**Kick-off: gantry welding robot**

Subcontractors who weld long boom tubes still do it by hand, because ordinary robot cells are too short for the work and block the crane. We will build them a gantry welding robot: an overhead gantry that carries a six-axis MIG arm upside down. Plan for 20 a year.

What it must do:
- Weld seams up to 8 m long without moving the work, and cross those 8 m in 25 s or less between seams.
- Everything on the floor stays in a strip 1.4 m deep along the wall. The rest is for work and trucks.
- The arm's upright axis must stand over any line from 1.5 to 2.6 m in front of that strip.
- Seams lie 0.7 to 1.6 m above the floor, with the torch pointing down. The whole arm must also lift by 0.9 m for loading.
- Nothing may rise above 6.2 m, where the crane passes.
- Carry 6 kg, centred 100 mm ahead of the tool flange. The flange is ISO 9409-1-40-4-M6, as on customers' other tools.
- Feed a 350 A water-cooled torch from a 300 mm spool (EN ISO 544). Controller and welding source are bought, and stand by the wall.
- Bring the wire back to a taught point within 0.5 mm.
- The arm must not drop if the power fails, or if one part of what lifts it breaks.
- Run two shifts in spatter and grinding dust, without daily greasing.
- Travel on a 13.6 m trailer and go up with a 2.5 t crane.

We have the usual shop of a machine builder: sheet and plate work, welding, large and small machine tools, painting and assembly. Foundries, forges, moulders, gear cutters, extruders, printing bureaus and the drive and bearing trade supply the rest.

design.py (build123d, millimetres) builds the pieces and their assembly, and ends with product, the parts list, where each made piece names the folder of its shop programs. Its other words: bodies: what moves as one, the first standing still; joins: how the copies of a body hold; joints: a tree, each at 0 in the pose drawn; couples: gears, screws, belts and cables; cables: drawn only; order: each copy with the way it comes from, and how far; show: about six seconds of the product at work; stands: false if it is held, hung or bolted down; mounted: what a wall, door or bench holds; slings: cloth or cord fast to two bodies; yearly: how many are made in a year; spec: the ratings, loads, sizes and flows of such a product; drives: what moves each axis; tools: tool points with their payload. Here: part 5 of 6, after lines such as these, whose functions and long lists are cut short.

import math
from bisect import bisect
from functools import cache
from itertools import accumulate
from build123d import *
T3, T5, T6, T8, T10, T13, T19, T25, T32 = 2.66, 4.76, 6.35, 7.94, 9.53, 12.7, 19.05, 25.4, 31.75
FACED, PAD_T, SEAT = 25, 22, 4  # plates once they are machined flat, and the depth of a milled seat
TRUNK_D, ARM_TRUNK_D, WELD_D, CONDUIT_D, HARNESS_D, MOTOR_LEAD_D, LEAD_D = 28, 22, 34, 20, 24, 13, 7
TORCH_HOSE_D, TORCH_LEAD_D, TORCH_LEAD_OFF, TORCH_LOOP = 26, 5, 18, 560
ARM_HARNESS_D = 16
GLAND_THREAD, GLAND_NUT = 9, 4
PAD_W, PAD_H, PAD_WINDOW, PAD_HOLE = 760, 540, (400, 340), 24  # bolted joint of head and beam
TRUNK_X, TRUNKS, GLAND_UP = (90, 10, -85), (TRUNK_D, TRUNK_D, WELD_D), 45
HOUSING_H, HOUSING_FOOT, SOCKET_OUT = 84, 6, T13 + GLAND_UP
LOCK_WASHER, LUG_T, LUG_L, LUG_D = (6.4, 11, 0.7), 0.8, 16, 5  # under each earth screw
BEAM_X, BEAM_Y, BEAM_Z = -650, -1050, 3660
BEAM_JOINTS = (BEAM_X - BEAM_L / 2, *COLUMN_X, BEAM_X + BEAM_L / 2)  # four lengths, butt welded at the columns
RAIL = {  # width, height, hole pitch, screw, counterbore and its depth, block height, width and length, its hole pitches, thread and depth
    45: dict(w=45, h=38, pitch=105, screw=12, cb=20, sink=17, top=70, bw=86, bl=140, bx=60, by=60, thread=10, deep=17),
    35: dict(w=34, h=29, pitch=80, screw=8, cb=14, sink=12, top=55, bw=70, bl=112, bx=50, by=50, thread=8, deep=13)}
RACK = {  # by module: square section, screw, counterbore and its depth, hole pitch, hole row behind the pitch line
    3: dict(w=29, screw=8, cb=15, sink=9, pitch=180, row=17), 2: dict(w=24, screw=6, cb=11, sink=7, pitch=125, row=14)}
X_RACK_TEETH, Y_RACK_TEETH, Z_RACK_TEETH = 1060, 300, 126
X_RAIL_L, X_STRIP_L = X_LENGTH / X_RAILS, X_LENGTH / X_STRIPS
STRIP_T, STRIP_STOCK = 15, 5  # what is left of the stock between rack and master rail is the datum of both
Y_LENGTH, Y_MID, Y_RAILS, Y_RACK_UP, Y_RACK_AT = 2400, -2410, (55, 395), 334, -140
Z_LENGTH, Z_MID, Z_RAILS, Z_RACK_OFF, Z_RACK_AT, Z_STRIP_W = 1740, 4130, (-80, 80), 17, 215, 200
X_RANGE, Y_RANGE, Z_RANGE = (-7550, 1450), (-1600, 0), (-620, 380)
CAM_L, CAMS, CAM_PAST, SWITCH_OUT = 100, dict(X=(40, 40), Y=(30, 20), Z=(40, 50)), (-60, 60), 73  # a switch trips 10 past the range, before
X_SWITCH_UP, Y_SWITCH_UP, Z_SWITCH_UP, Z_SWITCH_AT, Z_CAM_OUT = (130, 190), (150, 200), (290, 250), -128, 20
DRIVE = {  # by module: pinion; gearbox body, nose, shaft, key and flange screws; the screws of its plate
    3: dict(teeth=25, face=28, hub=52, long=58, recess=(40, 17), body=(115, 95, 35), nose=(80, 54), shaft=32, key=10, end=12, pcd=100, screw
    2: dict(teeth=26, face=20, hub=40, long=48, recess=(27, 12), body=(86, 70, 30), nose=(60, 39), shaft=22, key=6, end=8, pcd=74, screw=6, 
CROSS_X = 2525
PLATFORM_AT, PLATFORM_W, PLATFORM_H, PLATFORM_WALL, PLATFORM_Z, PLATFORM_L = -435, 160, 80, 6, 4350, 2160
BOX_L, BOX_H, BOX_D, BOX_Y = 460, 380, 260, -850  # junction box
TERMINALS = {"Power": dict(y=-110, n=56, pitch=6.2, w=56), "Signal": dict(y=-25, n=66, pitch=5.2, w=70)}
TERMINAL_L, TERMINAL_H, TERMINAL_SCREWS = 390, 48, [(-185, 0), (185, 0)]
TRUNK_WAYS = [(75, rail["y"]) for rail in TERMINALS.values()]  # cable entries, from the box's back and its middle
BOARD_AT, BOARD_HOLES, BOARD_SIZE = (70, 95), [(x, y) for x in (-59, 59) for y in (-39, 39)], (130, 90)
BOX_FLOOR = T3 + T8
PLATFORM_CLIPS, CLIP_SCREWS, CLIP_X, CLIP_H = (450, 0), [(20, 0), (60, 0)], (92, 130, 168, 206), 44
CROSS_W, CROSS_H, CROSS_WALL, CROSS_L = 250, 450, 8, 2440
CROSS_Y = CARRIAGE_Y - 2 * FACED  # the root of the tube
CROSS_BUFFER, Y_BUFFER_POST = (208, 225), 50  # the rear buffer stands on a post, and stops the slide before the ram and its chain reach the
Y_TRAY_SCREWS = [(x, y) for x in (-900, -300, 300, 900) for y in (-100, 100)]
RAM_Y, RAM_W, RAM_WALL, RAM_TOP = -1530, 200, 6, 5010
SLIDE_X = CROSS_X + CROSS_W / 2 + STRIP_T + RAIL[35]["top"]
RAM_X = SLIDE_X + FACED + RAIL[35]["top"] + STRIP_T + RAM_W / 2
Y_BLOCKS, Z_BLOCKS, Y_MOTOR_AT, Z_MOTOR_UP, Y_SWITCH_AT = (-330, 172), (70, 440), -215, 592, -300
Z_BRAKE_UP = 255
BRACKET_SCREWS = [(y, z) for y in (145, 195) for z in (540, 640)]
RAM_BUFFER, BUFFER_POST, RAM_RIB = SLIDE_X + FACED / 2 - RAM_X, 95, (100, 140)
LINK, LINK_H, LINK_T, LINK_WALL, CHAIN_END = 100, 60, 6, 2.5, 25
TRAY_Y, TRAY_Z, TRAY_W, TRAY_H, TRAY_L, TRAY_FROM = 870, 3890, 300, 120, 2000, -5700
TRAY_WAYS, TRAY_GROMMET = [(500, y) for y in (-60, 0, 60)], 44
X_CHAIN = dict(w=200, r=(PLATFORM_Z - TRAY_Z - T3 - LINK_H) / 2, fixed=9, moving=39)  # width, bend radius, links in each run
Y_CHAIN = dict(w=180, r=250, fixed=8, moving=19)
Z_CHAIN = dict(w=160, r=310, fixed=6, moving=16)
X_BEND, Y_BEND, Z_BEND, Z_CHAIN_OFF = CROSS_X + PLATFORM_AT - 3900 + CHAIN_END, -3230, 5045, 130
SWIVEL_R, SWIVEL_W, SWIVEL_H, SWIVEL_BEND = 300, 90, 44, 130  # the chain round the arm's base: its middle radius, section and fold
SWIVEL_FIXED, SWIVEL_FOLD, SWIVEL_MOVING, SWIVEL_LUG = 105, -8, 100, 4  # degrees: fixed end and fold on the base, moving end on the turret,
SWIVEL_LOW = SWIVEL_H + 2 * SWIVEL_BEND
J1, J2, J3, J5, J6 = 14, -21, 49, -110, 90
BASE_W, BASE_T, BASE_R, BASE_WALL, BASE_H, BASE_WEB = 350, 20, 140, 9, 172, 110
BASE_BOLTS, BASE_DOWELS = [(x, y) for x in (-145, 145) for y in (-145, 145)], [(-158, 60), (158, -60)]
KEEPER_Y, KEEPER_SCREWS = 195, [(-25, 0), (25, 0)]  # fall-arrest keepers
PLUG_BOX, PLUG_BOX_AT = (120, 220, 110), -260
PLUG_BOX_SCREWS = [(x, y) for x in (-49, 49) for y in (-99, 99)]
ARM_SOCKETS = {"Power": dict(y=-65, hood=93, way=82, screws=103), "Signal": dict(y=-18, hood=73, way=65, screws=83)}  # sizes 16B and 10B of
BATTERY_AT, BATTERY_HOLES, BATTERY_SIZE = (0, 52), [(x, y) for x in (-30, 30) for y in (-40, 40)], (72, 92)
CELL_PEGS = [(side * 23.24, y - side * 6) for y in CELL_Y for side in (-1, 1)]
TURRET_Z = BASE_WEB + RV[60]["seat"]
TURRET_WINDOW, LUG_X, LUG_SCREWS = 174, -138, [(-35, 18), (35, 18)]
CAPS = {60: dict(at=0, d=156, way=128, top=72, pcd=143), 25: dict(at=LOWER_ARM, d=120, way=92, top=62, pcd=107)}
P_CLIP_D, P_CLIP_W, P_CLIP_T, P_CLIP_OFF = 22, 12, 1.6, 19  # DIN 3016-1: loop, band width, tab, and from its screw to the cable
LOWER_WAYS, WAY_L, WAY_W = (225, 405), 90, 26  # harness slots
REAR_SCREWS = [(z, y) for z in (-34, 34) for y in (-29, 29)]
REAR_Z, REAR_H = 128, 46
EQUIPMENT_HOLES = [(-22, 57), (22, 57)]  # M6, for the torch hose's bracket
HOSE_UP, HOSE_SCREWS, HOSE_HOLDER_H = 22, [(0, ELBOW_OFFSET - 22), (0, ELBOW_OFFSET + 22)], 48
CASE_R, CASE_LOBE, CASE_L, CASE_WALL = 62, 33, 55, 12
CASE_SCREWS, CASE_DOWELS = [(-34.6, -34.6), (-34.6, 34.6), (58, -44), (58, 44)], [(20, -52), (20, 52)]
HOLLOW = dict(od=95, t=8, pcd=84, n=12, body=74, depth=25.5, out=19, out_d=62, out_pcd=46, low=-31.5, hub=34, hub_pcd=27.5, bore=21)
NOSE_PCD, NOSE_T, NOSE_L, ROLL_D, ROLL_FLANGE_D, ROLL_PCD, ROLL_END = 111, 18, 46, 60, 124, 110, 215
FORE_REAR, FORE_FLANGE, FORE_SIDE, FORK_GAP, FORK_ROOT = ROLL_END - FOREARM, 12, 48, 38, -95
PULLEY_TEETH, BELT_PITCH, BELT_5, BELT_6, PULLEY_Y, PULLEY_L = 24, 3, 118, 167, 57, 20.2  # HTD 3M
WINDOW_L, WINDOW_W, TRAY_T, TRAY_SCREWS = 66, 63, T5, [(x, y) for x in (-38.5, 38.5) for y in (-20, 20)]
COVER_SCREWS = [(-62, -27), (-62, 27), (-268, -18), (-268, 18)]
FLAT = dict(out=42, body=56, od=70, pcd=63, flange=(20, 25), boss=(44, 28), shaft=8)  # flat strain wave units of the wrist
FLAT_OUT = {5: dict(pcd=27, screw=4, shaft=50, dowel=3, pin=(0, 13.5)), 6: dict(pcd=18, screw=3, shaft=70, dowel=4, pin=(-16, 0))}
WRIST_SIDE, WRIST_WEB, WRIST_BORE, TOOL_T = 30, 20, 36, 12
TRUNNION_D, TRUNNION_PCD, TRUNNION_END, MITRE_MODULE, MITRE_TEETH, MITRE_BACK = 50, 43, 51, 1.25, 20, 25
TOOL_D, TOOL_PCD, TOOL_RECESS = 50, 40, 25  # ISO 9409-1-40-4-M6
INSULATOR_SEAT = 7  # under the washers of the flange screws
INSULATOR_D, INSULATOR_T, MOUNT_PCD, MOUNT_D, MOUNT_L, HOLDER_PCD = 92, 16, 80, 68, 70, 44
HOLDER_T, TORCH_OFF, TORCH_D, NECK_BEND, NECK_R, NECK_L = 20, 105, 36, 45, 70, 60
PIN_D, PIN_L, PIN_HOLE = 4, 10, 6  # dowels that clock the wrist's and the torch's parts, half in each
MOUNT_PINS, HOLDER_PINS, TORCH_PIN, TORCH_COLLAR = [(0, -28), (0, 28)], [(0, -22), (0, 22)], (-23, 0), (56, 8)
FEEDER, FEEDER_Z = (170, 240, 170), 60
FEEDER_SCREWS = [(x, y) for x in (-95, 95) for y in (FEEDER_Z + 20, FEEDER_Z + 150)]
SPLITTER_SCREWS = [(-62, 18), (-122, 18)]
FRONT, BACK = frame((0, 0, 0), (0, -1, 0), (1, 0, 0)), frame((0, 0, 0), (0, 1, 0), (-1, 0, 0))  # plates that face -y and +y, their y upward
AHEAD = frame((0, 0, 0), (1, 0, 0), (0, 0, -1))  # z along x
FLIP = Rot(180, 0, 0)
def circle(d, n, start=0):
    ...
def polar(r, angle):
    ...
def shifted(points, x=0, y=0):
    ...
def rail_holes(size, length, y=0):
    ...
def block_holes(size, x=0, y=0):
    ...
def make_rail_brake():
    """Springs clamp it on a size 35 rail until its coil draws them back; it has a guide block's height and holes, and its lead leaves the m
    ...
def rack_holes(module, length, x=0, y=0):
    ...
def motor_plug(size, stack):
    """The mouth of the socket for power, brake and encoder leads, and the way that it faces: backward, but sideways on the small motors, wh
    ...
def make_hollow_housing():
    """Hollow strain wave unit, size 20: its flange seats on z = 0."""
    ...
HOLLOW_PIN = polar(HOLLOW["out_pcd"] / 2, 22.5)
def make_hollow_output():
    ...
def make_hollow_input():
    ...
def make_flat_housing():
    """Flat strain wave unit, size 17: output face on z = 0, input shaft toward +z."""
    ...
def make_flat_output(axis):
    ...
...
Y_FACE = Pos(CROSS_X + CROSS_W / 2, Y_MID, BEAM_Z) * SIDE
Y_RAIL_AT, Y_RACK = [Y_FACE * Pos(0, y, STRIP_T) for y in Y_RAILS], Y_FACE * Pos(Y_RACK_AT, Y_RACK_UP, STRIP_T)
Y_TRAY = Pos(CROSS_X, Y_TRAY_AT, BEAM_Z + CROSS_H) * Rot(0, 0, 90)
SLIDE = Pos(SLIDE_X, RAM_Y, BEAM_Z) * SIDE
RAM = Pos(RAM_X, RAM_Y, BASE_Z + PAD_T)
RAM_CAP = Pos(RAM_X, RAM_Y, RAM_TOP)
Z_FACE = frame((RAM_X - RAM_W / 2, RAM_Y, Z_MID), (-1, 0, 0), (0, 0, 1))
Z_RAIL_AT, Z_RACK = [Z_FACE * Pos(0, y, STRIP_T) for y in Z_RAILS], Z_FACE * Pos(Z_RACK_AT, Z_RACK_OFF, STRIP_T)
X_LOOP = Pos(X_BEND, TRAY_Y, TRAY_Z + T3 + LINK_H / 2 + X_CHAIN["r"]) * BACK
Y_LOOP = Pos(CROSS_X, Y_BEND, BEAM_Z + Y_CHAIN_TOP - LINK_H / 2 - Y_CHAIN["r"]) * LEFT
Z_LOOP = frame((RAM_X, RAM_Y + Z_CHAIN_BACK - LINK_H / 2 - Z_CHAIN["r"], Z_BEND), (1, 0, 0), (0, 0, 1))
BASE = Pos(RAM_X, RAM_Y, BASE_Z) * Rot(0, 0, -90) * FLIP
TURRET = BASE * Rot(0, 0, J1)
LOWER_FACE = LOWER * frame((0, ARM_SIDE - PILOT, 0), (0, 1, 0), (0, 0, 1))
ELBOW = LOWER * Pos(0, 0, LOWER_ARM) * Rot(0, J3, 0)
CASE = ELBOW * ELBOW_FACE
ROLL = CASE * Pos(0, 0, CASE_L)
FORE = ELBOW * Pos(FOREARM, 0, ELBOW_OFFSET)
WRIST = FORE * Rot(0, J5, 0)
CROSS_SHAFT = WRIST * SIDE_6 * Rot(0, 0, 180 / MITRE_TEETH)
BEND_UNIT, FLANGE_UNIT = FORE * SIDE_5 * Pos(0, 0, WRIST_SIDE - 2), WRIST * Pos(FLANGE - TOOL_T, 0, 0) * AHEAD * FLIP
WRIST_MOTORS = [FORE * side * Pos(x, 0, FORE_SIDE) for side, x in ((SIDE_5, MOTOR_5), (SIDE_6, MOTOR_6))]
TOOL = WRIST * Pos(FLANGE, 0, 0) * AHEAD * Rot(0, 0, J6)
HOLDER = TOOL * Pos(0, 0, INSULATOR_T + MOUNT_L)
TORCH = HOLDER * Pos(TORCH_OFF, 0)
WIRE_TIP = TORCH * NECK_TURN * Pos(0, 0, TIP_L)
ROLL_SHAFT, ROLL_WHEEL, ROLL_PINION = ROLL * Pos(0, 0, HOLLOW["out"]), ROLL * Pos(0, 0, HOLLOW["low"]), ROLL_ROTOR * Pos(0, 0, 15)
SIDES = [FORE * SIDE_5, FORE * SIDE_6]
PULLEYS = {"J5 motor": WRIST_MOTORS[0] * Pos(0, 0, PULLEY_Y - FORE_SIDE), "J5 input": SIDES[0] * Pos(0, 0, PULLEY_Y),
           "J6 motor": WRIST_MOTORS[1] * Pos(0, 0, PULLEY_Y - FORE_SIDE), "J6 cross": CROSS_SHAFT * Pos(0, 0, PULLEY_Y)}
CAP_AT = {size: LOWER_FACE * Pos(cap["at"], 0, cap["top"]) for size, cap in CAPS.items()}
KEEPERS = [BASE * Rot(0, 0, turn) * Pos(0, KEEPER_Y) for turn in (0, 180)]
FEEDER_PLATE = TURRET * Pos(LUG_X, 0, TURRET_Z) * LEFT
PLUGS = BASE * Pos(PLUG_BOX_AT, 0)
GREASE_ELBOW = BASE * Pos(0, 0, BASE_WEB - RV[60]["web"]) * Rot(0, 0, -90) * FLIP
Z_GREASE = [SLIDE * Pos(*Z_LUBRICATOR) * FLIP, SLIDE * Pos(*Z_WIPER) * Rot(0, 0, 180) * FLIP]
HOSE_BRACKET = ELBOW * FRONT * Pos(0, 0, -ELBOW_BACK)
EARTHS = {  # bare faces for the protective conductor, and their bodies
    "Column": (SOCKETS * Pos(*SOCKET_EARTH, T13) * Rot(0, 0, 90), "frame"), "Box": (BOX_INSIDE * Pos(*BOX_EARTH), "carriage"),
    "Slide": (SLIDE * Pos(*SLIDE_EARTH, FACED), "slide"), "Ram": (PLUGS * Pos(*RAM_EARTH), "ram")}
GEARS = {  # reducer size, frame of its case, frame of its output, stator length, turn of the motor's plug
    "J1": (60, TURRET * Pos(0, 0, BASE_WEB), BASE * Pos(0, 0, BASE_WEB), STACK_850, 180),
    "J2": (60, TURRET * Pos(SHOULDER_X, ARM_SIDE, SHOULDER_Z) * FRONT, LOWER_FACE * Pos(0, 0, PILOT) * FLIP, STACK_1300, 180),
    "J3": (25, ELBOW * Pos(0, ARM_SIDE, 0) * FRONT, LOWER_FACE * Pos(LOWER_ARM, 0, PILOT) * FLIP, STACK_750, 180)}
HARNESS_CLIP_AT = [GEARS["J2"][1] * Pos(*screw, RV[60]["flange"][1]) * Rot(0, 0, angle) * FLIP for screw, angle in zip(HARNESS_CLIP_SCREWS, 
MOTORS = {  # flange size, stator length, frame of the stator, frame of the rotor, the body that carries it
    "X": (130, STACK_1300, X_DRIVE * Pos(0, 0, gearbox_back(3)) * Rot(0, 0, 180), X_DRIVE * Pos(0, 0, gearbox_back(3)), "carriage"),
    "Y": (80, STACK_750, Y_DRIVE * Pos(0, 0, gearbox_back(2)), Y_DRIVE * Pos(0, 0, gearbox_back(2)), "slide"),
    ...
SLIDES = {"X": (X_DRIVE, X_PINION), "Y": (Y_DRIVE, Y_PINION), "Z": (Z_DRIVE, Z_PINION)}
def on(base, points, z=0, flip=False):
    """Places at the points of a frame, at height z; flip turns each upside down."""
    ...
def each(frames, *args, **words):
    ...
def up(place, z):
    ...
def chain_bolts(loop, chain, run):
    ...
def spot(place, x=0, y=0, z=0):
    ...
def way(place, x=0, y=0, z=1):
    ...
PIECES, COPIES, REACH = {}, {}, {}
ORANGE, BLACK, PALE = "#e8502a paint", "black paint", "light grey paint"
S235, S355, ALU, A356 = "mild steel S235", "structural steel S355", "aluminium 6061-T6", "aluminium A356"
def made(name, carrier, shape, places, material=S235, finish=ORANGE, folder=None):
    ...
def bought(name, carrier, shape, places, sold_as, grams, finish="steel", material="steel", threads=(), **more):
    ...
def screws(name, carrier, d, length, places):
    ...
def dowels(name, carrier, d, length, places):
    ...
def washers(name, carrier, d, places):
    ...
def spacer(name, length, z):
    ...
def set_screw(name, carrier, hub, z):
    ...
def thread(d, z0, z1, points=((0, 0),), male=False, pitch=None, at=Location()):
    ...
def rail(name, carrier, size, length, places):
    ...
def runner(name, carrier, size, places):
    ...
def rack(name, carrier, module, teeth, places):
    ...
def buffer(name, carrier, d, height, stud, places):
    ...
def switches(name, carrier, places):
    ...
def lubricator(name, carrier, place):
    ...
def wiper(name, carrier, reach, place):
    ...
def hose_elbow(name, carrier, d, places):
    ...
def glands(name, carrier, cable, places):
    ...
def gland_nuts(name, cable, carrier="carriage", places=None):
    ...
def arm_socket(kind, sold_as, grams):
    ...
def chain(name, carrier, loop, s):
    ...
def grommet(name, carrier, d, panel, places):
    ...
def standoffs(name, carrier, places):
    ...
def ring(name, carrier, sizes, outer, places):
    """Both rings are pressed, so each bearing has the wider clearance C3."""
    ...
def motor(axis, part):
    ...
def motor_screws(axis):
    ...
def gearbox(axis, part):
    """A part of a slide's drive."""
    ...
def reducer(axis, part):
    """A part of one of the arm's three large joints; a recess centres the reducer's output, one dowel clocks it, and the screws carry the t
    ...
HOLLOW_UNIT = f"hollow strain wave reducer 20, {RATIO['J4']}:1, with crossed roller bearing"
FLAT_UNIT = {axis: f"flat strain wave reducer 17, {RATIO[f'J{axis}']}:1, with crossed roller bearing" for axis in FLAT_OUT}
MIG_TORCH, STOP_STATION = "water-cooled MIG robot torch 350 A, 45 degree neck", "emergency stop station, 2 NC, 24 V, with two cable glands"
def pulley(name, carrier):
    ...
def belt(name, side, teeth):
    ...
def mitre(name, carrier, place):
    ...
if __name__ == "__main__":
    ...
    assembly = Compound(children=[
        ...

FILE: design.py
        *screws("Y rail screw", "carriage", 8, 30, each(Y_RAIL_AT, rail_holes(35, Y_LENGTH), RAIL[35]["h"] - RAIL[35]["sink"])),  # Y rail screw
        *rack("Y rack", "carriage", 2, Y_RACK_TEETH, Y_RACK),  # Y rack
        *screws("Y rack screw", "carriage", 6, 30, on(Y_RACK, rack_holes(2, Y_RACK_L), RACK[2]["w"] - RACK[2]["sink"])),  # Y rack screw
        *buffer("Y buffer", "carriage", 40, 40, 8, on(CROSS_END, [CROSS_BUFFER], 0, True) + on(CARRIAGE, [CROSS_BUFFER], 2 * FACED + Y_BUFFER_POST)),  # Y buffer
        *made("Y tray", "carriage", make_y_tray(), Y_TRAY, "galvanised steel DX51D", "zinc steel"),  # Y tray
        *screws("Y tray screw", "carriage", 6, 12, on(Y_TRAY, Y_TRAY_SCREWS, T3)),  # Y tray screw
        *chain("Y chain", "carriage", Y_LOOP, Y_CHAIN),  # Y chain
        *screws("Y chain anchor screw", "carriage", 6, 16, chain_bolts(Y_LOOP, Y_CHAIN, "fixed")),  # Y chain anchor screw
        *screws("Y chain driver screw", "slide", 6, 12, chain_bolts(Y_LOOP, Y_CHAIN, "moving")),  # Y chain driver screw
        *runner("Y block", "slide", 35, on(Y_FACE, [(RAM_Y - Y_MID + x, y) for x in Y_BLOCKS for y in Y_RAILS], STRIP_T)),  # Y block
        *runner("Z block", "slide", 35, on(Z_FACE, [(BEAM_Z - Z_MID + z, y) for z in Z_BLOCKS for y in Z_RAILS], STRIP_T)),  # Z block
        *bought("Z rail brake", "slide", make_rail_brake(), on(Z_FACE, [(BEAM_Z - Z_MID + Z_BRAKE_UP, y) for y in Z_RAILS], STRIP_T), "spring-applied safety brake for a size 35 rail, 3 kN, released by 24 V", 2600, "blackened steel", threads=thread(8, 55, 42, block_holes(35))),  # Z rail brake
        *made("Slide plate", "slide", make_slide_plate(), SLIDE, S355),  # Slide plate
        *screws("Y block screw", "slide", 8, 35, on(SLIDE, Y_BLOCK_SCREWS, FACED)),  # Y block screw
        *screws("Z block screw", "slide", 8, 35, on(SLIDE, Z_BLOCK_SCREWS, 0, True)),  # Z block screw
        *switches("Y switch", "slide", on(SLIDE, Y_SWITCHES, FACED)),  # Y switch
        *switches("Z switch", "slide", on(SLIDE, Z_SWITCHES, 0, True)),  # Z switch
        *lubricator("Slide lubricator", "slide", on(SLIDE, [Y_LUBRICATOR, Z_LUBRICATOR], FACED)),  # Slide lubricator
        *wiper("Slide wiper", "slide", RAIL[35]["top"] - 2, on(SLIDE, [Y_LUBRICATOR], 0, True) + on(SLIDE, [Z_WIPER], FACED)),  # Slide wiper
        *hose_elbow("Z grease elbow", "slide", 12, Z_GREASE),  # Z grease elbow
        *made("Chain bracket", "slide", make_chain_bracket(), Pos(SLIDE_X + FACED, RAM_Y, BEAM_Z)),  # Chain bracket
        *screws("Chain bracket screw", "slide", 8, 25, on(SLIDE, BRACKET_SCREWS, FACED + T10)),  # Chain bracket screw
        *chain("Z chain", "slide", Z_LOOP, Z_CHAIN),  # Z chain
        *screws("Z chain anchor screw", "slide", 6, 12, chain_bolts(Z_LOOP, Z_CHAIN, "fixed")),  # Z chain anchor screw
        *screws("Z chain driver screw", "ram", 6, 12, chain_bolts(Z_LOOP, Z_CHAIN, "moving")),  # Z chain driver screw
        *gearbox("Y", "gearbox"),  # Y gearbox
        *gearbox("Y", "sun shaft"),  # Y sun shaft
        *gearbox("Y", "output shaft"),  # Y output shaft
        *gearbox("Y", "motor plate"),  # Y motor plate
        *gearbox("Y", "gearbox screw"),  # Y gearbox screw
        *gearbox("Y", "plate washer"),  # Y plate washer
        *gearbox("Y", "plate screw"),  # Y plate screw
        *gearbox("Y", "pinion"),  # Y pinion
        *gearbox("Y", "end washer"),  # Y end washer
        *gearbox("Y", "end screw"),  # Y end screw
        *motor("Y", "stator"),  # Y stator
        *motor("Y", "rotor"),  # Y rotor
        *motor("Y", "brake"),  # Y brake
        *motor("Y", "encoder"),  # Y encoder
        *motor_screws("Y"),  # Y motor screw
        *gearbox("Z", "gearbox"),  # Z gearbox
        *gearbox("Z", "sun shaft"),  # Z sun shaft
        *gearbox("Z", "output shaft"),  # Z output shaft
        *gearbox("Z", "motor plate"),  # Z motor plate
        *gearbox("Z", "gearbox screw"),  # Z gearbox screw
        *gearbox("Z", "plate washer"),  # Z plate washer
        *gearbox("Z", "plate screw"),  # Z plate screw
        *gearbox("Z", "pinion"),  # Z pinion
        *gearbox("Z", "end washer"),  # Z end washer
        *gearbox("Z", "end screw"),  # Z end screw
        *motor("Z", "stator"),  # Z stator
        *motor("Z", "rotor"),  # Z rotor
        *motor("Z", "brake"),  # Z brake
        *motor("Z", "encoder"),  # Z encoder
        *motor_screws("Z"),  # Z motor screw
        *made("Ram", "ram", make_ram(), RAM, S355),  # Ram
        *made("Ram cap", "ram", make_ram_cap(), RAM_CAP),  # Ram cap
        *made("Ram foot", "ram", make_ram_foot(), BASE, S355),  # Ram foot
        *made("Ram rib", "ram", make_rib(*RAM_RIB), [RAM * Rot(0, 0, turn) * Pos(RAM_W / 2, 0) * FRONT for turn in (-90, 0, 90)]),  # Ram rib
        *made("Buffer post", "ram", make_buffer_post(BUFFER_POST), RAM * Pos(RAM_BUFFER, 0)),  # Buffer post
        *made("Chain spacer", "ram", make_chain_spacer(), Pos(RAM_X, RAM_Y + RAM_W / 2 + Z_CHAIN_OFF, Z_BEND + chain_screws(Z_CHAIN, "moving")[0][0]) * Rot(0, 0, 180)),  # Chain spacer
        *made("Z strip", "ram", make_strip("Z"), Z_FACE, finish="steel"),  # Z strip
        *made("Z cam", "ram", make_cam("Z"), on(Z_FACE, [(BEAM_Z + z - Z_MID - end - past, -(RAM_W + CAMS["Z"][0]) / 2) for z, end, past in zip(Z_SWITCH_UP, Z_RANGE, CAM_PAST)], Z_CAM_OUT - CAMS["Z"][1])),  # Z cam
        *rail("Z rail", "ram", 35, Z_LENGTH, Z_RAIL_AT),  # Z rail
        *screws("Z rail screw", "ram", 8, 30, each(Z_RAIL_AT, rail_holes(35, Z_LENGTH), RAIL[35]["h"] - RAIL[35]["sink"])),  # Z rail screw
        *rack("Z rack", "ram", 3, Z_RACK_TEETH, Z_RACK),  # Z rack
        *screws("Z rack screw", "ram", 8, 30, on(Z_RACK, rack_holes(3, Z_RACK_L), RACK[3]["w"] - RACK[3]["sink"])),  # Z rack screw
        *buffer("Z buffer", "ram", 40, 40, 8, on(RAM_CAP, [(RAM_BUFFER, 0)], 0, True) + on(RAM, [(RAM_BUFFER, 0)], BUFFER_POST)),  # Z buffer
        *made("Base", "ram", make_base(), BASE, "ductile iron"),  # Base
        *screws("Base screw", "ram", 16, 45, on(BASE, BASE_BOLTS, -PAD_T, True)),  # Base screw
        *dowels("Base dowel", "ram", 10, 35, on(BASE, BASE_DOWELS, -20)),  # Base dowel
        *made("Keeper", "ram", make_keeper(), KEEPERS),  # Keeper
        *screws("Keeper screw", "ram", 10, 60, each(KEEPERS, KEEPER_SCREWS, BASE_T + 18)),  # Keeper screw
        *standoffs("Battery standoff", "ram", on(PLUGS, shifted(BATTERY_HOLES, *BATTERY_AT))),  # Battery standoff
        *made("Battery board", "ram", make_board(BATTERY_SIZE, tuple(BATTERY_HOLES), tuple(CELL_PEGS)), PLUGS * Pos(*BATTERY_AT, 10), "FR4", "green"),  # Battery board
        *screws("Battery screw", "ram", 3, 6, on(PLUGS, shifted(BATTERY_HOLES, *BATTERY_AT), 11.6)),  # Battery screw
        *arm_socket("Power", "heavy-duty connector 16B, bulkhead housing and hood, IP65, 500 V: 9 poles 40 A, 24 poles 16 A and a leading earth contact", 650),  # Arm power socket
        *arm_socket("Signal", "heavy-duty connector 10B, bulkhead housing and hood, IP65: 42 poles 10 A", 480),  # Arm signal socket
        *screws("Arm socket screw", "ram", 4, 12, on(BASE, ARM_SOCKET_SCREWS, -PAD_T - 4, True)),  # Arm socket screw
        *grommet("Hose grommet", "ram", 32, 3.5, PLUGS * Pos(0, PLUG_BOX[1] / 2 - 3.5, 60) * BACK),  # Hose grommet
        *made("Plug box", "ram", make_plug_box(), PLUGS, "PA12", "black plastic"),  # Plug box
        *screws("Plug box screw", "ram", 5, 30, on(PLUGS, PLUG_BOX_SCREWS, 15)),  # Plug box screw
        *bought("Swivel chain", "ram", make_swivel_chain(), BASE, f"self-supporting circular cable chain {SWIVEL_W} x {SWIVEL_H}, R {SWIVEL_BEND}, with end brackets and strain relief combs", 2400, "black plastic", "PA6", flexible=True),  # Swivel chain
        *screws("Swivel anchor screw", "ram", 6, 20, on(BASE, swivel_lugs(SWIVEL_FIXED), LINK_T)),  # Swivel anchor screw
        *screws("Swivel driver screw", "turret", 6, 14, on(TURRET, swivel_lugs(SWIVEL_MOVING), SWIVEL_LOW - LINK_T, True)),  # Swivel driver screw
        *reducer("J1", "reducer case"),  # J1 reducer case
        *reducer("J1", "reducer output"),  # J1 reducer output
        *reducer("J1", "input gear"),  # J1 input gear
        *reducer("J1", "gear screw"),  # J1 gear screw
        *reducer("J1", "O-ring"),  # J1 O-ring
        *reducer("J1", "motor O-ring"),  # J1 motor O-ring
        *reducer("J1", "output O-ring"),  # J1 output O-ring
        *reducer("J1", "adapter"),  # J1 adapter
        *reducer("J1", "vent pipe"),  # J1 vent pipe
        *reducer("J1", "vent washer"),  # J1 vent washer
        *reducer("J1", "vent screw"),  # J1 vent screw
        *reducer("J1", "case screw"),  # J1 case screw
        *reducer("J1", "adapter screw"),  # J1 adapter screw
        *reducer("J1", "output washer"),  # J1 output washer
        *reducer("J1", "output screw"),  # J1 output screw
        *reducer("J1", "dowel"),  # J1 dowel
        *hose_elbow("J1 grease elbow", "ram", 6, GREASE_ELBOW),  # J1 grease elbow
        *bought("J1 grease port", "ram", make_grease_port(), BASE * GREASE_PORT, "bulkhead grease nipple M10 x 1 taper, with a hose tail", 22, "zinc steel", threads=thread(10, 0, -13, male=True, pitch=1)),  # J1 grease port
        *motor("J1", "stator"),  # J1 stator
        *motor("J1", "rotor"),  # J1 rotor
        *motor("J1", "brake"),  # J1 brake
        *motor("J1", "encoder"),  # J1 encoder
        *motor_screws("J1"),  # J1 motor screw
        *made("Turret", "turret", make_turret(), up(TURRET, TURRET_Z), A356),  # Turret
        *made("Feeder plate", "turret", make_feeder_plate(), FEEDER_PLATE, finish=BLACK),  # Feeder plate
        *made("Chain driver", "turret", make_chain_driver(), up(TURRET, SWIVEL_LOW), finish=BLACK),  # Chain driver
        *screws("Lug screw", "turret", 8, 25, on(FEEDER_PLATE, LUG_SCREWS, T8)),  # Lug screw
        *bought("Wire feeder", "turret", make_feeder(), FEEDER_PLATE * Pos(0, FEEDER_Z, T8), "four-roll wire feeder 42 V with gas valve", 5500, BLACK, "aluminium", thread(6, 0, 14, shifted(FEEDER_SCREWS, 0, -FEEDER_Z))),  # Wire feeder
        *screws("Feeder screw", "turret", 6, 20, on(FEEDER_PLATE, FEEDER_SCREWS, 0, True)),  # Feeder screw
        *bought("Splitter", "turret", make_splitter(), FEEDER_PLATE * Pos(SPLITTER_SCREWS[0][0] - 30, SPLITTER_SCREWS[0][1], T8), "harness distributor with keyed plugs, 250 V 30 A", 220, "black plastic", "PA6"),  # Splitter
        *screws("Splitter screw", "turret", 5, 12, on(FEEDER_PLATE, SPLITTER_SCREWS, T8 + 4) + [up(clip, P_CLIP_T) for clip in HARNESS_CLIP_AT]),  # Splitter screw
        *reducer("J2", "reducer case"),  # J2 reducer case
        *reducer("J2", "reducer output"),  # J2 reducer output
        *reducer("J2", "input gear"),  # J2 input gear
        *reducer("J2", "gear screw"),  # J2 gear screw
        *reducer("J2", "O-ring"),  # J2 O-ring
        *reducer("J2", "motor O-ring"),  # J2 motor O-ring
        *reducer("J2", "output O-ring"),  # J2 output O-ring
        *reducer("J2", "adapter"),  # J2 adapter
        *reducer("J2", "vent pipe"),  # J2 vent pipe
        *reducer("J2", "vent washer"),  # J2 vent washer
        *reducer("J2", "vent screw"),  # J2 vent screw
        *reducer("J2", "case screw"),  # J2 case screw
        *reducer("J2", "adapter screw"),  # J2 adapter screw
        *reducer("J2", "output washer"),  # J2 output washer
        *reducer("J2", "output screw"),  # J2 output screw
        *reducer("J2", "dowel"),  # J2 dowel
        *reducer("J2", "grease nipple"),  # J2 grease nipple
        *motor("J2", "stator"),  # J2 stator
        *motor("J2", "rotor"),  # J2 rotor
        *motor("J2", "brake"),  # J2 brake
        *motor("J2", "encoder"),  # J2 encoder
        *motor_screws("J2"),  # J2 motor screw
        *bought("Harness clip", "turret", make_p_clip(), HARNESS_CLIP_AT, f"rubber-lined P-clip DIN 3016-1, {ARM_HARNESS_D} x {P_CLIP_W}", 9, "zinc steel"),  # Harness clip
        *made("Lower arm", "lower arm", make_lower_arm(), LOWER_FACE, A356),  # Lower arm
        *bought("Slot grommet", "lower arm", make_slot_grommet(), on(LOWER_FACE, [(x, 0) for x in LOWER_WAYS]), f"oval rubber grommet {WAY_L} x {WAY_W}", 11, "black rubber", "rubber"),  # Slot grommet
        *made("Shoulder cap", "lower arm", make_cap(60), CAP_AT[60], ALU),  # Shoulder cap
        *made("Elbow cap", "lower arm", make_cap(25), CAP_AT[25], ALU),  # Elbow cap
        *screws("Cap screw", "lower arm", 5, 14, [p for size, cap in CAPS.items() for p in on(CAP_AT[size], circle(cap["pcd"], 4, 45), 4)]),  # Cap screw
        *reducer("J3", "reducer case"),  # J3 reducer case
        *reducer("J3", "reducer output"),  # J3 reducer output
        *reducer("J3", "input gear"),  # J3 input gear
        *reducer("J3", "gear screw"),  # J3 gear screw
        *reducer("J3", "O-ring"),  # J3 O-ring
        *reducer("J3", "motor O-ring"),  # J3 motor O-ring
        *reducer("J3", "output O-ring"),  # J3 output O-ring
        *reducer("J3", "adapter"),  # J3 adapter
        *reducer("J3", "vent pipe"),  # J3 vent pipe
        *reducer("J3", "vent washer"),  # J3 vent washer
        *reducer("J3", "vent screw"),  # J3 vent screw
        *reducer("J3", "case screw"),  # J3 case screw
        *reducer("J3", "adapter screw"),  # J3 adapter screw
        *reducer("J3", "output washer"),  # J3 output washer
        *reducer("J3", "output screw"),  # J3 output screw
        *reducer("J3", "dowel"),  # J3 dowel
        *reducer("J3", "grease nipple"),  # J3 grease nipple
        *motor("J3", "stator"),  # J3 stator
        *motor("J3", "rotor"),  # J3 rotor
        *motor("J3", "brake"),  # J3 brake
        *motor("J3", "encoder"),  # J3 encoder
        *motor_screws("J3"),  # J3 motor screw
        *made("Elbow housing", "elbow", make_elbow(), ELBOW, A356),  # Elbow housing
        *made("Rear cover", "elbow", make_rear_cover(), ELBOW * ELBOW_REAR, "PA12"),  # Rear cover
        *glands("Harness gland", "elbow", ARM_HARNESS_D, up(ELBOW * ELBOW_REAR, REAR_H)),  # Harness gland
        *gland_nuts("Harness gland nut", ARM_HARNESS_D, "elbow", [up(ELBOW * ELBOW_REAR, REAR_H - 3) * FLIP]),  # Harness gland nut
        *screws("Rear cover screw", "elbow", 4, 16, on(ELBOW * ELBOW_REAR, REAR_SCREWS, 8)),  # Rear cover screw
        *made("Hose bracket", "elbow", make_hose_bracket(), HOSE_BRACKET, finish=BLACK),  # Hose bracket
        *screws("Hose bracket screw", "elbow", 6, 14, on(HOSE_BRACKET, EQUIPMENT_HOLES, T6)),  # Hose bracket screw
        *bought("Hose holder", "elbow", make_hose_holder(), up(HOSE_BRACKET, T6), f"two-part hose holder {TORCH_HOSE_D}", 60, "black plastic", "PP"),  # Hose holder
        *screws("Hose holder screw", "elbow", 6, 55, on(HOSE_BRACKET, HOSE_SCREWS, T6 + HOSE_HOLDER_H)),  # Hose holder screw
        *made("Gear case", "elbow", make_gear_case(), CASE, ALU),  # Gear case
        *screws("Gear case screw", "elbow", 6, 60, on(CASE, CASE_SCREWS, CASE_L - 7)),  # Gear case screw
        *dowels("Gear case dowel", "elbow", 6, 16, on(CASE, CASE_DOWELS, -8)),  # Gear case dowel
        *motor("J4", "stator"),  # J4 stator
        *motor("J4", "rotor"),  # J4 rotor
        *motor("J4", "brake"),  # J4 brake
        *motor("J4", "encoder"),  # J4 encoder
        *motor_screws("J4"),  # J4 motor screw
        *made("Roll pinion", "J4 rotor", make_roll_pinion(), ROLL_PINION, "alloy steel 42CrMo4", "steel"),  # Roll pinion
        *set_screw("Roll pinion screw", "J4 rotor", ROLL_PINION, -5),  # Roll pinion screw
        *made("Roll wheel", "J4 input", make_roll_wheel(), ROLL_WHEEL, "alloy steel 42CrMo4", "steel"),  # Roll wheel
        *screws("Roll wheel screw", "J4 input", 3, 8, on(ROLL_WHEEL, circle(HOLLOW["hub_pcd"], 6), -4, True)),  # Roll wheel screw
        *bought("J4 reducer case", "elbow", make_hollow_housing(), ROLL, HOLLOW_UNIT, 900),  # J4 reducer case
        *bought("J4 wave generator", "J4 input", make_hollow_input(), ROLL, HOLLOW_UNIT, 85, threads=thread(3, HOLLOW["low"], HOLLOW["low"] + 5, circle(HOLLOW["hub_pcd"], 6))),  # J4 wave generator
        *bought("J4 reducer output", "forearm", make_hollow_output(), ROLL, HOLLOW_UNIT, 300, threads=thread(4, HOLLOW["out"], HOLLOW["out"] - 10, circle(HOLLOW["out_pcd"], 8))),  # J4 reducer output
        *screws("J4 case screw", "elbow", 3, 14, on(ROLL, circle(HOLLOW["pcd"], HOLLOW["n"]), HOLLOW["t"])),  # J4 case screw
        *made("Nose", "elbow", make_nose(), ROLL, ALU),  # Nose
        *screws("Nose screw", "elbow", 5, 30, on(ROLL, circle(NOSE_PCD, 6), NOSE_T)),  # Nose screw
        *ring("Roll bearing outer", "elbow", (ROLL_D, 78, 10), True, up(ROLL, NOSE_L - 19)),  # Roll bearing outer
        *ring("Roll bearing inner", "forearm", (ROLL_D, 78, 10), False, up(ROLL, NOSE_L - 19)),  # Roll bearing inner

        *bought("Roll seal", "elbow", make_shaft_seal(), up(ROLL, NOSE_L - 0.5) * FLIP, "radial shaft seal 60 x 80 x 8", 22, "black rubber", "rubber NBR"),  # Roll seal
        *made("Roll shaft", "forearm", make_roll_shaft(), ROLL_SHAFT, "steel C45", "blackened steel"),  # Roll shaft
        *screws("Roll shaft screw", "forearm", 4, 16, on(ROLL_SHAFT, circle(HOLLOW["out_pcd"], 8), 9)),  # Roll shaft screw
        *dowels("Roll dowel", "forearm", PIN_D, PIN_L, on(ROLL_SHAFT, [HOLLOW_PIN], -PIN_L / 2)),  # Roll dowel
        *made("Cable tube", "forearm", make_cable_tube(), up(ROLL_SHAFT, 9), ALU, "aluminium"),  # Cable tube
        *made("Forearm", "forearm", make_forearm(), FORE, A356),  # Forearm
        *screws("Forearm screw", "forearm", 6, 20, on(FORE * FORE_FACE, ROLL_SCREWS, FORE_FLANGE)),  # Forearm screw
        *dowels("Forearm dowel", "forearm", PIN_D, PIN_L, on(FORE * FORE_FACE, [ROLL_PIN], -PIN_L / 2)),  # Forearm dowel
        *made("Motor tray", "forearm", make_motor_tray(), WRIST_MOTORS, finish="zinc steel"),  # Motor tray
        *screws("Motor tray screw", "forearm", 4, 12, each(WRIST_MOTORS, TRAY_SCREWS, TRAY_T)),  # Motor tray screw
        *motor("J5", "stator"),  # J5 stator
        *motor("J5", "rotor"),  # J5 rotor
        *motor("J5", "brake"),  # J5 brake
        *motor("J5", "encoder"),  # J5 encoder
        *motor_screws("J5"),  # J5 motor screw
        *motor("J6", "stator"),  # J6 stator
        *motor("J6", "rotor"),  # J6 rotor
        *motor("J6", "brake"),  # J6 brake
        *motor("J6", "encoder"),  # J6 encoder
        *motor_screws("J6"),  # J6 motor screw
        *pulley("J5 motor", "J5 rotor"),  # J5 motor pulley
        *pulley("J5 input", "J5 input"),  # J5 input pulley
        *pulley("J6 motor", "J6 rotor"),  # J6 motor pulley
        *pulley("J6 cross", "cross shaft"),  # J6 cross pulley
        *set_screw("J5 motor set screw", "J5 rotor", PULLEYS["J5 motor"], 16.5),  # J5 motor set screw
        *set_screw("J5 input set screw", "J5 input", PULLEYS["J5 input"], 16.5),  # J5 input set screw
        *set_screw("J6 motor set screw", "J6 rotor", PULLEYS["J6 motor"], 16.5),  # J6 motor set screw
        *set_screw("J6 cross set screw", "cross shaft", PULLEYS["J6 cross"], 16.5),  # J6 cross set screw
        *belt("J5 belt", SIDES[0], BELT_5),  # J5 belt
        *belt("J6 belt", SIDES[1], BELT_6),  # J6 belt
        *made("Side cover", "forearm", make_side_cover(), [up(side, FORE_SIDE) for side in SIDES], "PA12"),  # Side cover
        *screws("Side cover screw", "forearm", 4, 30, each(SIDES, COVER_SCREWS, FORE_SIDE + 22)),  # Side cover screw
        *bought("J5 reducer case", "forearm", make_flat_housing(), BEND_UNIT, FLAT_UNIT[5], 280),  # J5 reducer case
        *bought("J5 wave generator", "J5 input", make_flat_input(5), BEND_UNIT, FLAT_UNIT[5], 50),  # J5 wave generator
        *bought("J5 reducer output", "wrist", make_flat_output(5), up(WRIST * SIDE_5, WRIST_SIDE - 2), FLAT_UNIT[5], 130, threads=thread(4, 0, 10, circle(FLAT_OUT[5]["pcd"], 6))),  # J5 reducer output
        *screws("J5 case screw", "forearm", 3, 12, on(BEND_UNIT, circle(FLAT["pcd"], 8, 22.5), FLAT["flange"][1])),  # J5 case screw
        *screws("J5 output screw", "wrist", 4, 16, on(WRIST * SIDE_5, circle(FLAT_OUT[5]["pcd"], 6), WRIST_WEB, True)),  # J5 output screw
        *dowels("J5 dowel", "wrist", FLAT_OUT[5]["dowel"], PIN_L, on(WRIST * SIDE_5, [FLAT_OUT[5]["pin"]], WRIST_SIDE - 2 - PIN_L / 2)),  # J5 dowel
        *made("Wrist housing", "wrist", make_wrist(), WRIST, A356),  # Wrist housing
        *made("Trunnion", "wrist", make_trunnion(), WRIST * SIDE_6, "steel C45", "steel"),  # Trunnion
        *screws("Trunnion screw", "wrist", 3, 30, on(WRIST * SIDE_6, circle(TRUNNION_PCD, 4, 45), TRUNNION_END)),  # Trunnion screw
        *ring("Wrist bearing outer", "forearm", (TRUNNION_D, 65, 7), True, up(SIDES[1], FORE_SIDE - 7)),  # Wrist bearing outer
        *ring("Wrist bearing inner", "wrist", (TRUNNION_D, 65, 7), False, up(SIDES[1], FORE_SIDE - 7)),  # Wrist bearing inner
        *ring("Cross bearing outer", "wrist", (8, 19, 6), True, [up(CROSS_SHAFT, z) for z in (WRIST_SIDE - 4, TRUNNION_END - 6)]),  # Cross bearing outer
        *ring("Cross bearing inner", "cross shaft", (8, 19, 6), False, [up(CROSS_SHAFT, z) for z in (WRIST_SIDE - 4, TRUNNION_END - 6)]),  # Cross bearing inner
        *made("Cross shaft", "cross shaft", make_cross_shaft(), CROSS_SHAFT, "steel C45", "steel"),  # Cross shaft
        *spacer("Gear spacer", WRIST_SIDE - 4 - MITRE_BACK, MITRE_BACK),  # Gear spacer
        *spacer("Pulley spacer", PULLEY_Y - TRUNNION_END, TRUNNION_END),  # Pulley spacer
        *mitre("Cross mitre gear", "cross shaft", CROSS_SHAFT),  # Cross mitre gear
        *mitre("J6 mitre gear", "J6 input", WRIST * AHEAD),  # J6 mitre gear
        *set_screw("Cross mitre screw", "cross shaft", CROSS_SHAFT, MITRE_BACK - 4),  # Cross mitre screw
        *set_screw("J6 mitre screw", "J6 input", WRIST * AHEAD, MITRE_BACK - 4),  # J6 mitre screw
        *bought("J6 reducer case", "wrist", make_flat_housing(), FLANGE_UNIT, FLAT_UNIT[6], 280, "blackened steel"),  # J6 reducer case
        *bought("J6 wave generator", "J6 input", make_flat_input(6), FLANGE_UNIT, FLAT_UNIT[6], 55),  # J6 wave generator
        *bought("J6 reducer output", "flange", make_flat_output(6), up(TOOL, -TOOL_T) * FLIP, FLAT_UNIT[6], 130, threads=thread(3, 0, 10, circle(FLAT_OUT[6]["pcd"], 6))),  # J6 reducer output
        *screws("J6 case screw", "wrist", 3, 12, on(FLANGE_UNIT, circle(FLAT["pcd"], 8, 22.5), FLAT["flange"][0], True)),  # J6 case screw
        *made("Tool flange", "flange", make_tool_flange(), TOOL, "steel C45", "blackened steel"),  # Tool flange
        *screws("Tool flange screw", "flange", 3, 14, on(TOOL, circle(FLAT_OUT[6]["pcd"], 6), -6)),  # Tool flange screw
        *dowels("J6 dowel", "flange", FLAT_OUT[6]["dowel"], PIN_L, on(TOOL, [FLAT_OUT[6]["pin"]], -TOOL_T - PIN_L / 2)),  # J6 dowel
        *dowels("Tool dowel", "flange", 6, 16, TOOL * Pos(TOOL_PCD / 2, 0, -5)),  # Tool dowel
        *made("Insulator", "flange", make_insulator(), TOOL, "phenolic laminate", "dark brown plastic"),  # Insulator
        *washers("Insulator washer", "flange", 6, on(TOOL, circle(TOOL_PCD, 4, 45), INSULATOR_SEAT)),  # Insulator washer
        *screws("Insulator screw", "flange", 6, 16, on(TOOL, circle(TOOL_PCD, 4, 45), INSULATOR_SEAT + 1.6)),  # Insulator screw
        *bought("Collision mount", "flange", make_collision_mount(), up(TOOL, INSULATOR_T), "torch collision mount with 24 V switch", 750, BLACK, "aluminium", thread(5, MOUNT_L, MOUNT_L - 14, circle(HOLDER_PCD, 4, 45))),  # Collision mount
        *screws("Mount screw", "flange", 5, 20, on(TOOL, circle(MOUNT_PCD, 4), INSULATOR_T + 6)),  # Mount screw
        *dowels("Mount dowel", "flange", PIN_D, PIN_L, on(TOOL, MOUNT_PINS, INSULATOR_T - PIN_L / 2) + on(HOLDER, HOLDER_PINS, -PIN_L / 2)),  # Mount dowel
        *dowels("Torch dowel", "flange", PIN_D, PIN_L, on(TORCH, [TORCH_PIN], HOLDER_T - PIN_L / 2)),  # Torch dowel
        *made("Torch holder", "flange", make_torch_holder(), HOLDER, ALU, "aluminium"),  # Torch holder
        *screws("Holder screw", "flange", 5, 30, on(HOLDER, circle(HOLDER_PCD, 4, 45), HOLDER_T)),  # Holder screw
        *screws("Clamp screw", "flange", 5, 25, up(HOLDER * CLAMP_AT, 14)),  # Clamp screw
        *bought("Torch body", "flange", make_torch_body(), TORCH, MIG_TORCH, 520, "black plastic", "brass"),  # Torch body
        *bought("Torch neck", "flange", make_torch_neck(), TORCH, MIG_TORCH, 330, "steel", "stainless steel 304"),  # Torch neck
        *bought("Torch nozzle", "flange", make_torch_nozzle(), WIRE_TIP, MIG_TORCH, 120, "copper", "copper"),  # Torch nozzle
    ])


def copies(*names):
    """The copies of the pieces named; a name with a number is that one copy."""
    return [copy for name in names for copy, (piece, *_) in COPIES.items() if name in (piece, copy)]


def nth(name, k, n):
    """The k-th set of n copies."""
    return [f"{name}-{k * n + i + 1}" for i in range(n)]


def put(*names, by=(0, 0, 1), travel=None):
    """Steps that bring the copies in along an axis of their own frames; those that come from one side share a step."""
    steps = {}
    for copy in copies(*names):
        piece, _, place = COPIES[copy]
        step = steps.setdefault(tuple(way(place, *by)), {"put": [], "from": way(place, *by), "travel": travel or round(abs(REACH[piece].dot(Vector(by))) + 20)})
        step["put"].append(copy)
    return list(steps.values())


def singly(*names, **words):
    return [step for copy in copies(*names) for step in put(copy, **words)]


def aside(steps, move):
    """The same steps, for copies that first come that way, from beside what is there."""
    return [{"put": step["put"], "path": [[step["travel"] * v for v in step["from"]], list(move)]} for step in steps]


def at_y(name, y):
    return [copy for copy in copies(name) if abs(COPIES[copy][2].position.Y - y) < 1]


def group(name, side, travel, *steps):
    """Built aside, then brought in as one."""
    return [{"group": name, "steps": [step for part in steps for step in part]}, {"put": [f"@{name}"], **({"from": side, "travel": travel} if side else {})}]


def first(*names):
    return [{"put": copies(*names)}]


def named(axis, *parts):
    return [f"{axis} {part}" for part in parts]


def servo(axis):
    return named(axis, "stator", "rotor", "brake", "encoder")


BELOW, X_WAY, Y_WAY = (0, 0, -1), (1, 0, 0), (0, 1, 0)


def column_steps(k):
    one = lambda name: f"{name}-{k + 1}"
    return group(f"column {k + 1}", [0, 0, 1], 100, first(one("Foot plate")), put(*nth("Lower side", k, 2), by=Y_WAY, travel=50), put(*nth("Lower wall", k, 2), travel=50), put(*nth("Column rib", k, 8), by=X_WAY),
                 put(one("Diaphragm")), put(*nth("Column side", k, 2), by=Y_WAY, travel=50), put(one("Column front"), by=(0, -1, 0), travel=760), put(one("Column back")), put(one("Head pad")), put(one("Ledge")), put(one("Column cap")),
                 put(one("Tray bracket"), travel=50), put("Socket plate") if k == 1 else [])


BEAM_TUBES = copies("Beam left", "Beam span", "Beam right")


def in_length(k, name, reach=0):
    """The copies that lie along the k-th length of the beam."""
    return [copy for copy in copies(name) if BEAM_JOINTS[k] - reach < COPIES[copy][2].position.X < BEAM_JOINTS[k + 1] + reach]


def beam_steps(k):
    """Each diaphragm goes in through the nearer end, the deepest first."""
    depth = lambda copy: min((COPIES[copy][2].position.X - end for end in BEAM_JOINTS[k:k + 2]), key=abs)
    plates = sorted(in_length(k, "Beam diaphragm"), key=lambda copy: -abs(depth(copy)))
    return group(f"beam length {k + 1}", [1, 0, 0] if k else None, 50, first(BEAM_TUBES[k]), *(put(copy, by=(0, 0, -math.copysign(1, depth(copy))), travel=round(abs(depth(copy)) + 20)) for copy in plates))


def beam_welds(k):
    along = [*in_length(k, "Beam diaphragm"), *in_length(k, "X cam"), *in_length(k, "Beam pad", PAD_W / 2), *in_length(k, "Beam end", 2 * T13)]
    return welds((BEAM_TUBES[k], BEAM_TUBES[k + 1:k + 2] + along + in_length(k, "X strip", X_STRIP_L / 2) + in_length(k, "X low strip", X_STRIP_L / 2)))


def slide_drive_steps(axis):
    face = SLIDES[axis][0]
    return group(f"{axis} drive", way(face, z=-1), 150, first(*named(axis, "gearbox", "sun shaft", "output shaft")), put(f"{axis} motor plate", travel=130), put(f"{axis} gearbox screw"), put(f"{axis} pinion"),
                 put(f"{axis} end washer", travel=30), put(f"{axis} end screw")) + put(f"{axis} plate washer") + put(f"{axis} plate screw") + [
        {"put": copies(*servo(axis)), "from": way(face, z=-1), "travel": 70}] + put(f"{axis} motor screw")


def gear_unit_steps(axis):
    """Reducer, adapter and motor are built as one unit, which goes into its casting motor first."""
    case = GEARS[axis][1]
    return group(f"{axis} unit", way(case, z=-1), 260, first(*named(axis, "reducer case", "reducer output")), put(f"{axis} dowel", by=BELOW), [{"put": copies(f"{axis} O-ring"), "in_place": "opened"}],
                 put(f"{axis} adapter"), put(f"{axis} case screw"), put(f"{axis} motor O-ring"),
                 group(f"{axis} motor", way(case), 100, first(*servo(axis)), put(f"{axis} input gear", by=BELOW), put(f"{axis} gear screw")), put(f"{axis} motor screw"),
                 put(f"{axis} output O-ring", by=BELOW)) + put(f"{axis} adapter screw") + put(f"{axis} vent pipe") + put(f"{axis} vent washer") + put(f"{axis} vent screw")


def output_steps(axis):
    return put(f"{axis} output washer") + put(f"{axis} output screw", f"{axis} grease nipple", f"{axis} grease elbow")


def earth_steps(where):
    return singly(*(f"Earth {part}-{list(EARTHS).index(where) + 1}" for part in ("lock washer", "lug", "screw")))


def wrist_motor_steps(axis, k):
    """The belt slides onto the driven pulley from its open side, and the motor's pulley into the belt, with the tray slid in; then the tray is drawn tight."""
    return (group(f"{axis} motor", way(SIDES[k]), 110, first(*servo(axis)), put(f"Motor tray-{k + 1}", travel=40), put(f"{axis} motor screw")) + put(*nth("Motor tray screw", k, 4))
            + put(f"{axis} belt") + put(f"{axis} motor pulley") + put(f"{axis} motor set screw"))


def welds(*pairs):
    return [[a, b, "weld"] for ones, others in pairs for a in copies(*([ones] if isinstance(ones, str) else ones)) for b in copies(*([others] if isinstance(others, str) else others))]


def column_welds(k):
    """MAG fillet and butt welds."""
    one, low_sides, walls, sides, ribs = (lambda name: f"{name}-{k + 1}"), nth("Lower side", k, 2), nth("Lower wall", k, 2), nth("Column side", k, 2), nth("Column rib", k, 8)
    return welds((one("Foot plate"), low_sides + walls + ribs), (low_sides, walls), (low_sides[1], ribs[:2]), (low_sides[0], ribs[2:4]), (walls[0], ribs[4:6]), (walls[1], ribs[6:]),
                 (one("Diaphragm"), low_sides + walls), *zip(low_sides, sides), (walls[0], one("Column front")), (walls[1], one("Column back")),
                 (sides, [one(name) for name in ("Column front", "Column back", "Column cap", "Head pad")]), (one("Column back"), [one("Column cap"), one("Tray bracket")]), (one("Head pad"), [one("Column front"), one("Ledge")]))


def pressed(*pairs):
    return [[a, b, "press"] for one, other in pairs for a in copies(one) for b in copies(other)]


def hinge(name, carrier, moves, place, limits=None):
    return {"name": name, "type": "hinge", "on": carrier, "moves": moves, "at": spot(place), "axis": way(place), **({"range": limits} if limits else {})}


def slide(name, carrier, moves, place, axis, limits):
    return {"name": name, "type": "slide", "on": carrier, "moves": moves, "at": spot(place), "axis": axis, "range": list(limits)}


def couple(follows, drive, ratio, follower, driver, **more):
    return {"follows": follows, "drive": drive, **({"ratio": ratio} if ratio else {}), "between": copies(follower, driver), **more}


def drive(axis, rated, peak, speed, **more):
    return {"joint": axis, "by": copies(f"{axis} stator", f"{axis} rotor"), "rated": rated, "peak": peak, "speed": speed, "brake": True, **more}


PER_MM = {module: math.degrees(1 / pinion_radius(module)) for module in DRIVE}
BODIES = {}
for copy_name, (_, body_name, _) in COPIES.items():
    BODIES.setdefault(body_name, []).append(copy_name)

def via(carrier, *points, at=Location(), bend=None):
    """Corners of a cable's way, in a frame of the body that carries them."""
    return [(carrier, Vector(spot(at, *p)), bend) for p in points]


def lead(d, *legs, finish="black rubber"):
    """A cable along its corners, each bent as widely as its neighbours allow."""
    carriers, points, bends = zip(*(corner for leg in legs for corner in leg))
    runs = [b - a for a, b in zip(points, points[1:])]
    ways = [run.normalized() for run in runs]
    halves = [0, *(math.tan(math.radians(u.get_angle(v)) / 2) for u, v in zip(ways, ways[1:])), 0]
    wanted = [(bend or 7 * d) * half for bend, half in zip(bends, halves)]
    room = [min(1, run.length / (a + b + 1e-9)) for run, a, b in zip(runs, wanted, wanted[1:])]
    through = [(carriers[0], points[0], ways[0])]
    for k, (u, v) in enumerate(zip(ways, ways[1:]), 1):
        back = wanted[k] * min(room[k - 1], room[k])
        crown = [(points[k] + (v - u).normalized() * back * (math.hypot(1, halves[k]) - 1) / halves[k], (u + v).normalized())] if halves[k] > 0.4 else []
        for point, heading in [(points[k] - u * back, u), *crown, (points[k] + v * back, v)]:
            if (point - through[-1][1]).length > d / 2 and (point - points[-1]).length > d / 2:
                through.append((carriers[k], point, heading))
    through.append((carriers[-1], points[-1], ways[-1]))
    return {"d": d, "finish": finish, "through": [[carrier, [round(v, 1) for v in point], [round(v, 3) for v in heading]] for carrier, point, heading in through]}


def lane(loop, s, fixed, moving, across):
    """Through a cable chain."""
    r = s["r"]
    return via(fixed, (-LINK * s["fixed"], -r, across), (r, -r, across), (r, r, across), at=loop, bend=r) + via(moving, (-LINK * s["moving"], r, across), at=loop)


def plug(axis, out=70):
    """Straight into a motor's socket."""
    size, stack, case, _, carrier = MOTORS[axis]
    mouth, facing = motor_plug(size, stack)
    return via(carrier, mouth + facing * out, mouth, at=case)


def trunk(k, kind):
    """From its socket on the middle column, up the column's back and through the long chain to the platform's clamps."""
    (u, v), x, z = TRAY_WAYS[k], CLIP_X[k], CLIP_H / 2
    return (via("frame", (0, 0, -GLAND_THREAD - 3), at=ENTRIES[kind][0]) + via("frame", (TRUNK_X[k], 110, SOCKET_OUT), at=CLEATS[-1])
            + via("frame", (u, v, -90), (u, v, 150), (u - 280, v, 150), (u - 540, v, T3 + LINK_H / 2), at=TRAYS[2], bend=130) + lane(X_LOOP, X_CHAIN, "frame", "carriage", v)
            + via("carriage", (x + 170, TRAY_Y + v, -PLATFORM_H - LINK_H / 2), (x + 170, 690 - 23 * k, z), (x, 600 - 23 * k, z), (x, PLATFORM_CLIPS[1] - 70, z), at=DECK, bend=130))


def terminal(kind, x, y=0, lying=0):
    """The top of a terminal, or the middle of a cable that thick lying on it, in the junction box's frame."""
    return (x, TERMINALS[kind]["y"] + y, BOX_FLOOR + TERMINAL_H + lying / 2)


def board_plug(point, at=BOARD_AT):
    """The mouth of a plug on a board in the junction box."""
    return (*shifted([point], *at)[0], BOX_FLOOR + 19)


def entry(start, hole, side=1, out=130):
    """From a terminal or plug in the junction box, up to the height of its gland and out through this."""
    (depth, y), rise = hole, [(*start[:2], hole[0])] if hole[0] > start[2] + 40 else []
    return via("carriage", start, *rise, (side * (BOX_L / 2 - 60), y, depth), (side * (BOX_L / 2 + out), y, depth), at=BOX)


def link(start, end, height=45):
    """An arch between two points in the junction box."""
    z = max(start[2], end[2]) + height
    return lead(5, via("carriage", start, (*start[:2], z), (*end[:2], z), end, at=BOX), finish="grey rubber")


def lanes(leads, gap=3):
    """The middles of cables that lie side by side in a chain."""
    edges = [0, *accumulate(d + gap for d in leads.values())]
    return {name: (edges[-1] - a - b) / 2 for name, a, b in zip(leads, edges, edges[1:])}


Y_LANES = lanes({"Z motor": MOTOR_LEAD_D, "Y motor": MOTOR_LEAD_D, "Y": LEAD_D, "Z": LEAD_D, "brakes": LEAD_D, "Signal": ARM_TRUNK_D, "Power": ARM_TRUNK_D, "weld": WELD_D, "wire": CONDUIT_D})
Z_LANES = {"weld": -58, "wire": -22, **{kind: -s["y"] for kind, s in ARM_SOCKETS.items()}}
SWIVEL_LANES = {name: SWIVEL_R + off for name, off in lanes({"weld": WELD_D, "wire": CONDUIT_D, "harness": HARNESS_D}, 2).items()}


def cross_run(name):
    """Along the cross arm and through its chain."""
    across = Y_LANES[name]
    return via("carriage", (CROSS_X - across, CROSS_Y - 170 - across, BEAM_Z + CROSS_H + T3 + LINK_H / 2)) + lane(Y_LOOP, Y_CHAIN, "carriage", "slide", across)[1:3]


def ram_run(name, under):
    """From the cross arm's chain, that far down and under the bracket, and through the ram's chain."""
    across, x, y, z = Z_LANES[name], CROSS_X - Y_LANES[name], RAM_Y + Z_CHAIN_BACK - LINK_H / 2, BEAM_Z + Y_CHAIN_TOP - LINK_H / 2
    return (via("slide", (x, RAM_Y + 330 + Y_LANES[name], z), (x + 50, RAM_Y + 490 + 2 * Y_LANES[name], z - under), (RAM_X + across, y, z - under), bend=145)
            + lane(Z_LOOP, Z_CHAIN, "slide", "ram", across)[1:3])


def drop(name, depth):
    """A turn down out of the cross arm's chain."""
    x, z = CROSS_X - Y_LANES[name], BEAM_Z + Y_CHAIN_TOP - LINK_H / 2
    return via("slide", (x, RAM_Y + 290, z), (x, RAM_Y + 290, z - depth))


def down_slide(name, x, y):
    """Down the slide's back, between the Z drive and the rear blocks."""
    return drop(name, 240 - 3 * Y_LANES[name]) + via("slide", (x + 36, 730, -20), (x + 36, 505, -20), (x, 450, -20), (x, y, -20), at=SLIDE)


def swivel_run(name, before, after):
    """Through the swivel chain, from that far before its fixed end to that far past its moving end."""
    r, upper, lower = SWIVEL_LANES[name], SWIVEL_H / 2, SWIVEL_LOW - SWIVEL_H / 2
    tangent = lambda angle, along, z: spot(Rot(0, 0, angle), r, along, z)

    def arc(start, end, z):
        step = (end - start) / 3
        return [(*polar(r / math.cos(math.radians(step / 2)), start + step * (k + 0.5)), z) for k in range(3)]
    return (via("ram", tangent(SWIVEL_FIXED, before, upper), at=BASE, bend=145) + via("ram", *arc(SWIVEL_FIXED, SWIVEL_FOLD, upper), at=BASE, bend=r)
            + via("ram", tangent(SWIVEL_FOLD, -SWIVEL_BEND, upper), at=BASE, bend=SWIVEL_BEND) + via("turret", tangent(SWIVEL_FOLD, -SWIVEL_BEND, lower), at=BASE, bend=SWIVEL_BEND)
            + via("turret", *arc(SWIVEL_FOLD, SWIVEL_MOVING + J1, lower), at=BASE, bend=r) + via("turret", tangent(SWIVEL_MOVING + J1, after, lower), at=BASE, bend=145))


def to_feeder(name, before, off):
    """From the ram's chain past the foot and through the swivel chain into the feeder, that far beside the middle of its inlet."""
    r, x = SWIVEL_LANES[name], INLET[0] + off
    after = (r * math.cos(math.radians(SWIVEL_MOVING)) - x) / math.sin(math.radians(SWIVEL_MOVING))
    return via("ram", (PLUG_BOX_AT, -Z_LANES[name], -270), at=BASE, bend=145) + swivel_run(name, before, after) + via("turret", (x, *INLET[1:]), at=TURRET)


def earth_lead(where, height, *start):
    """From its start, at that height over the face, down to the barrel of an earth lug."""
    (place, carrier), z = EARTHS[where], LOCK_WASHER[2] + LUG_D / 2 + 0.2
    return lead(4, *start, via(carrier, (0, LUG_L + 28, height), (0, LUG_L + 28, z), (0, LUG_L, z), at=place), finish="green rubber")
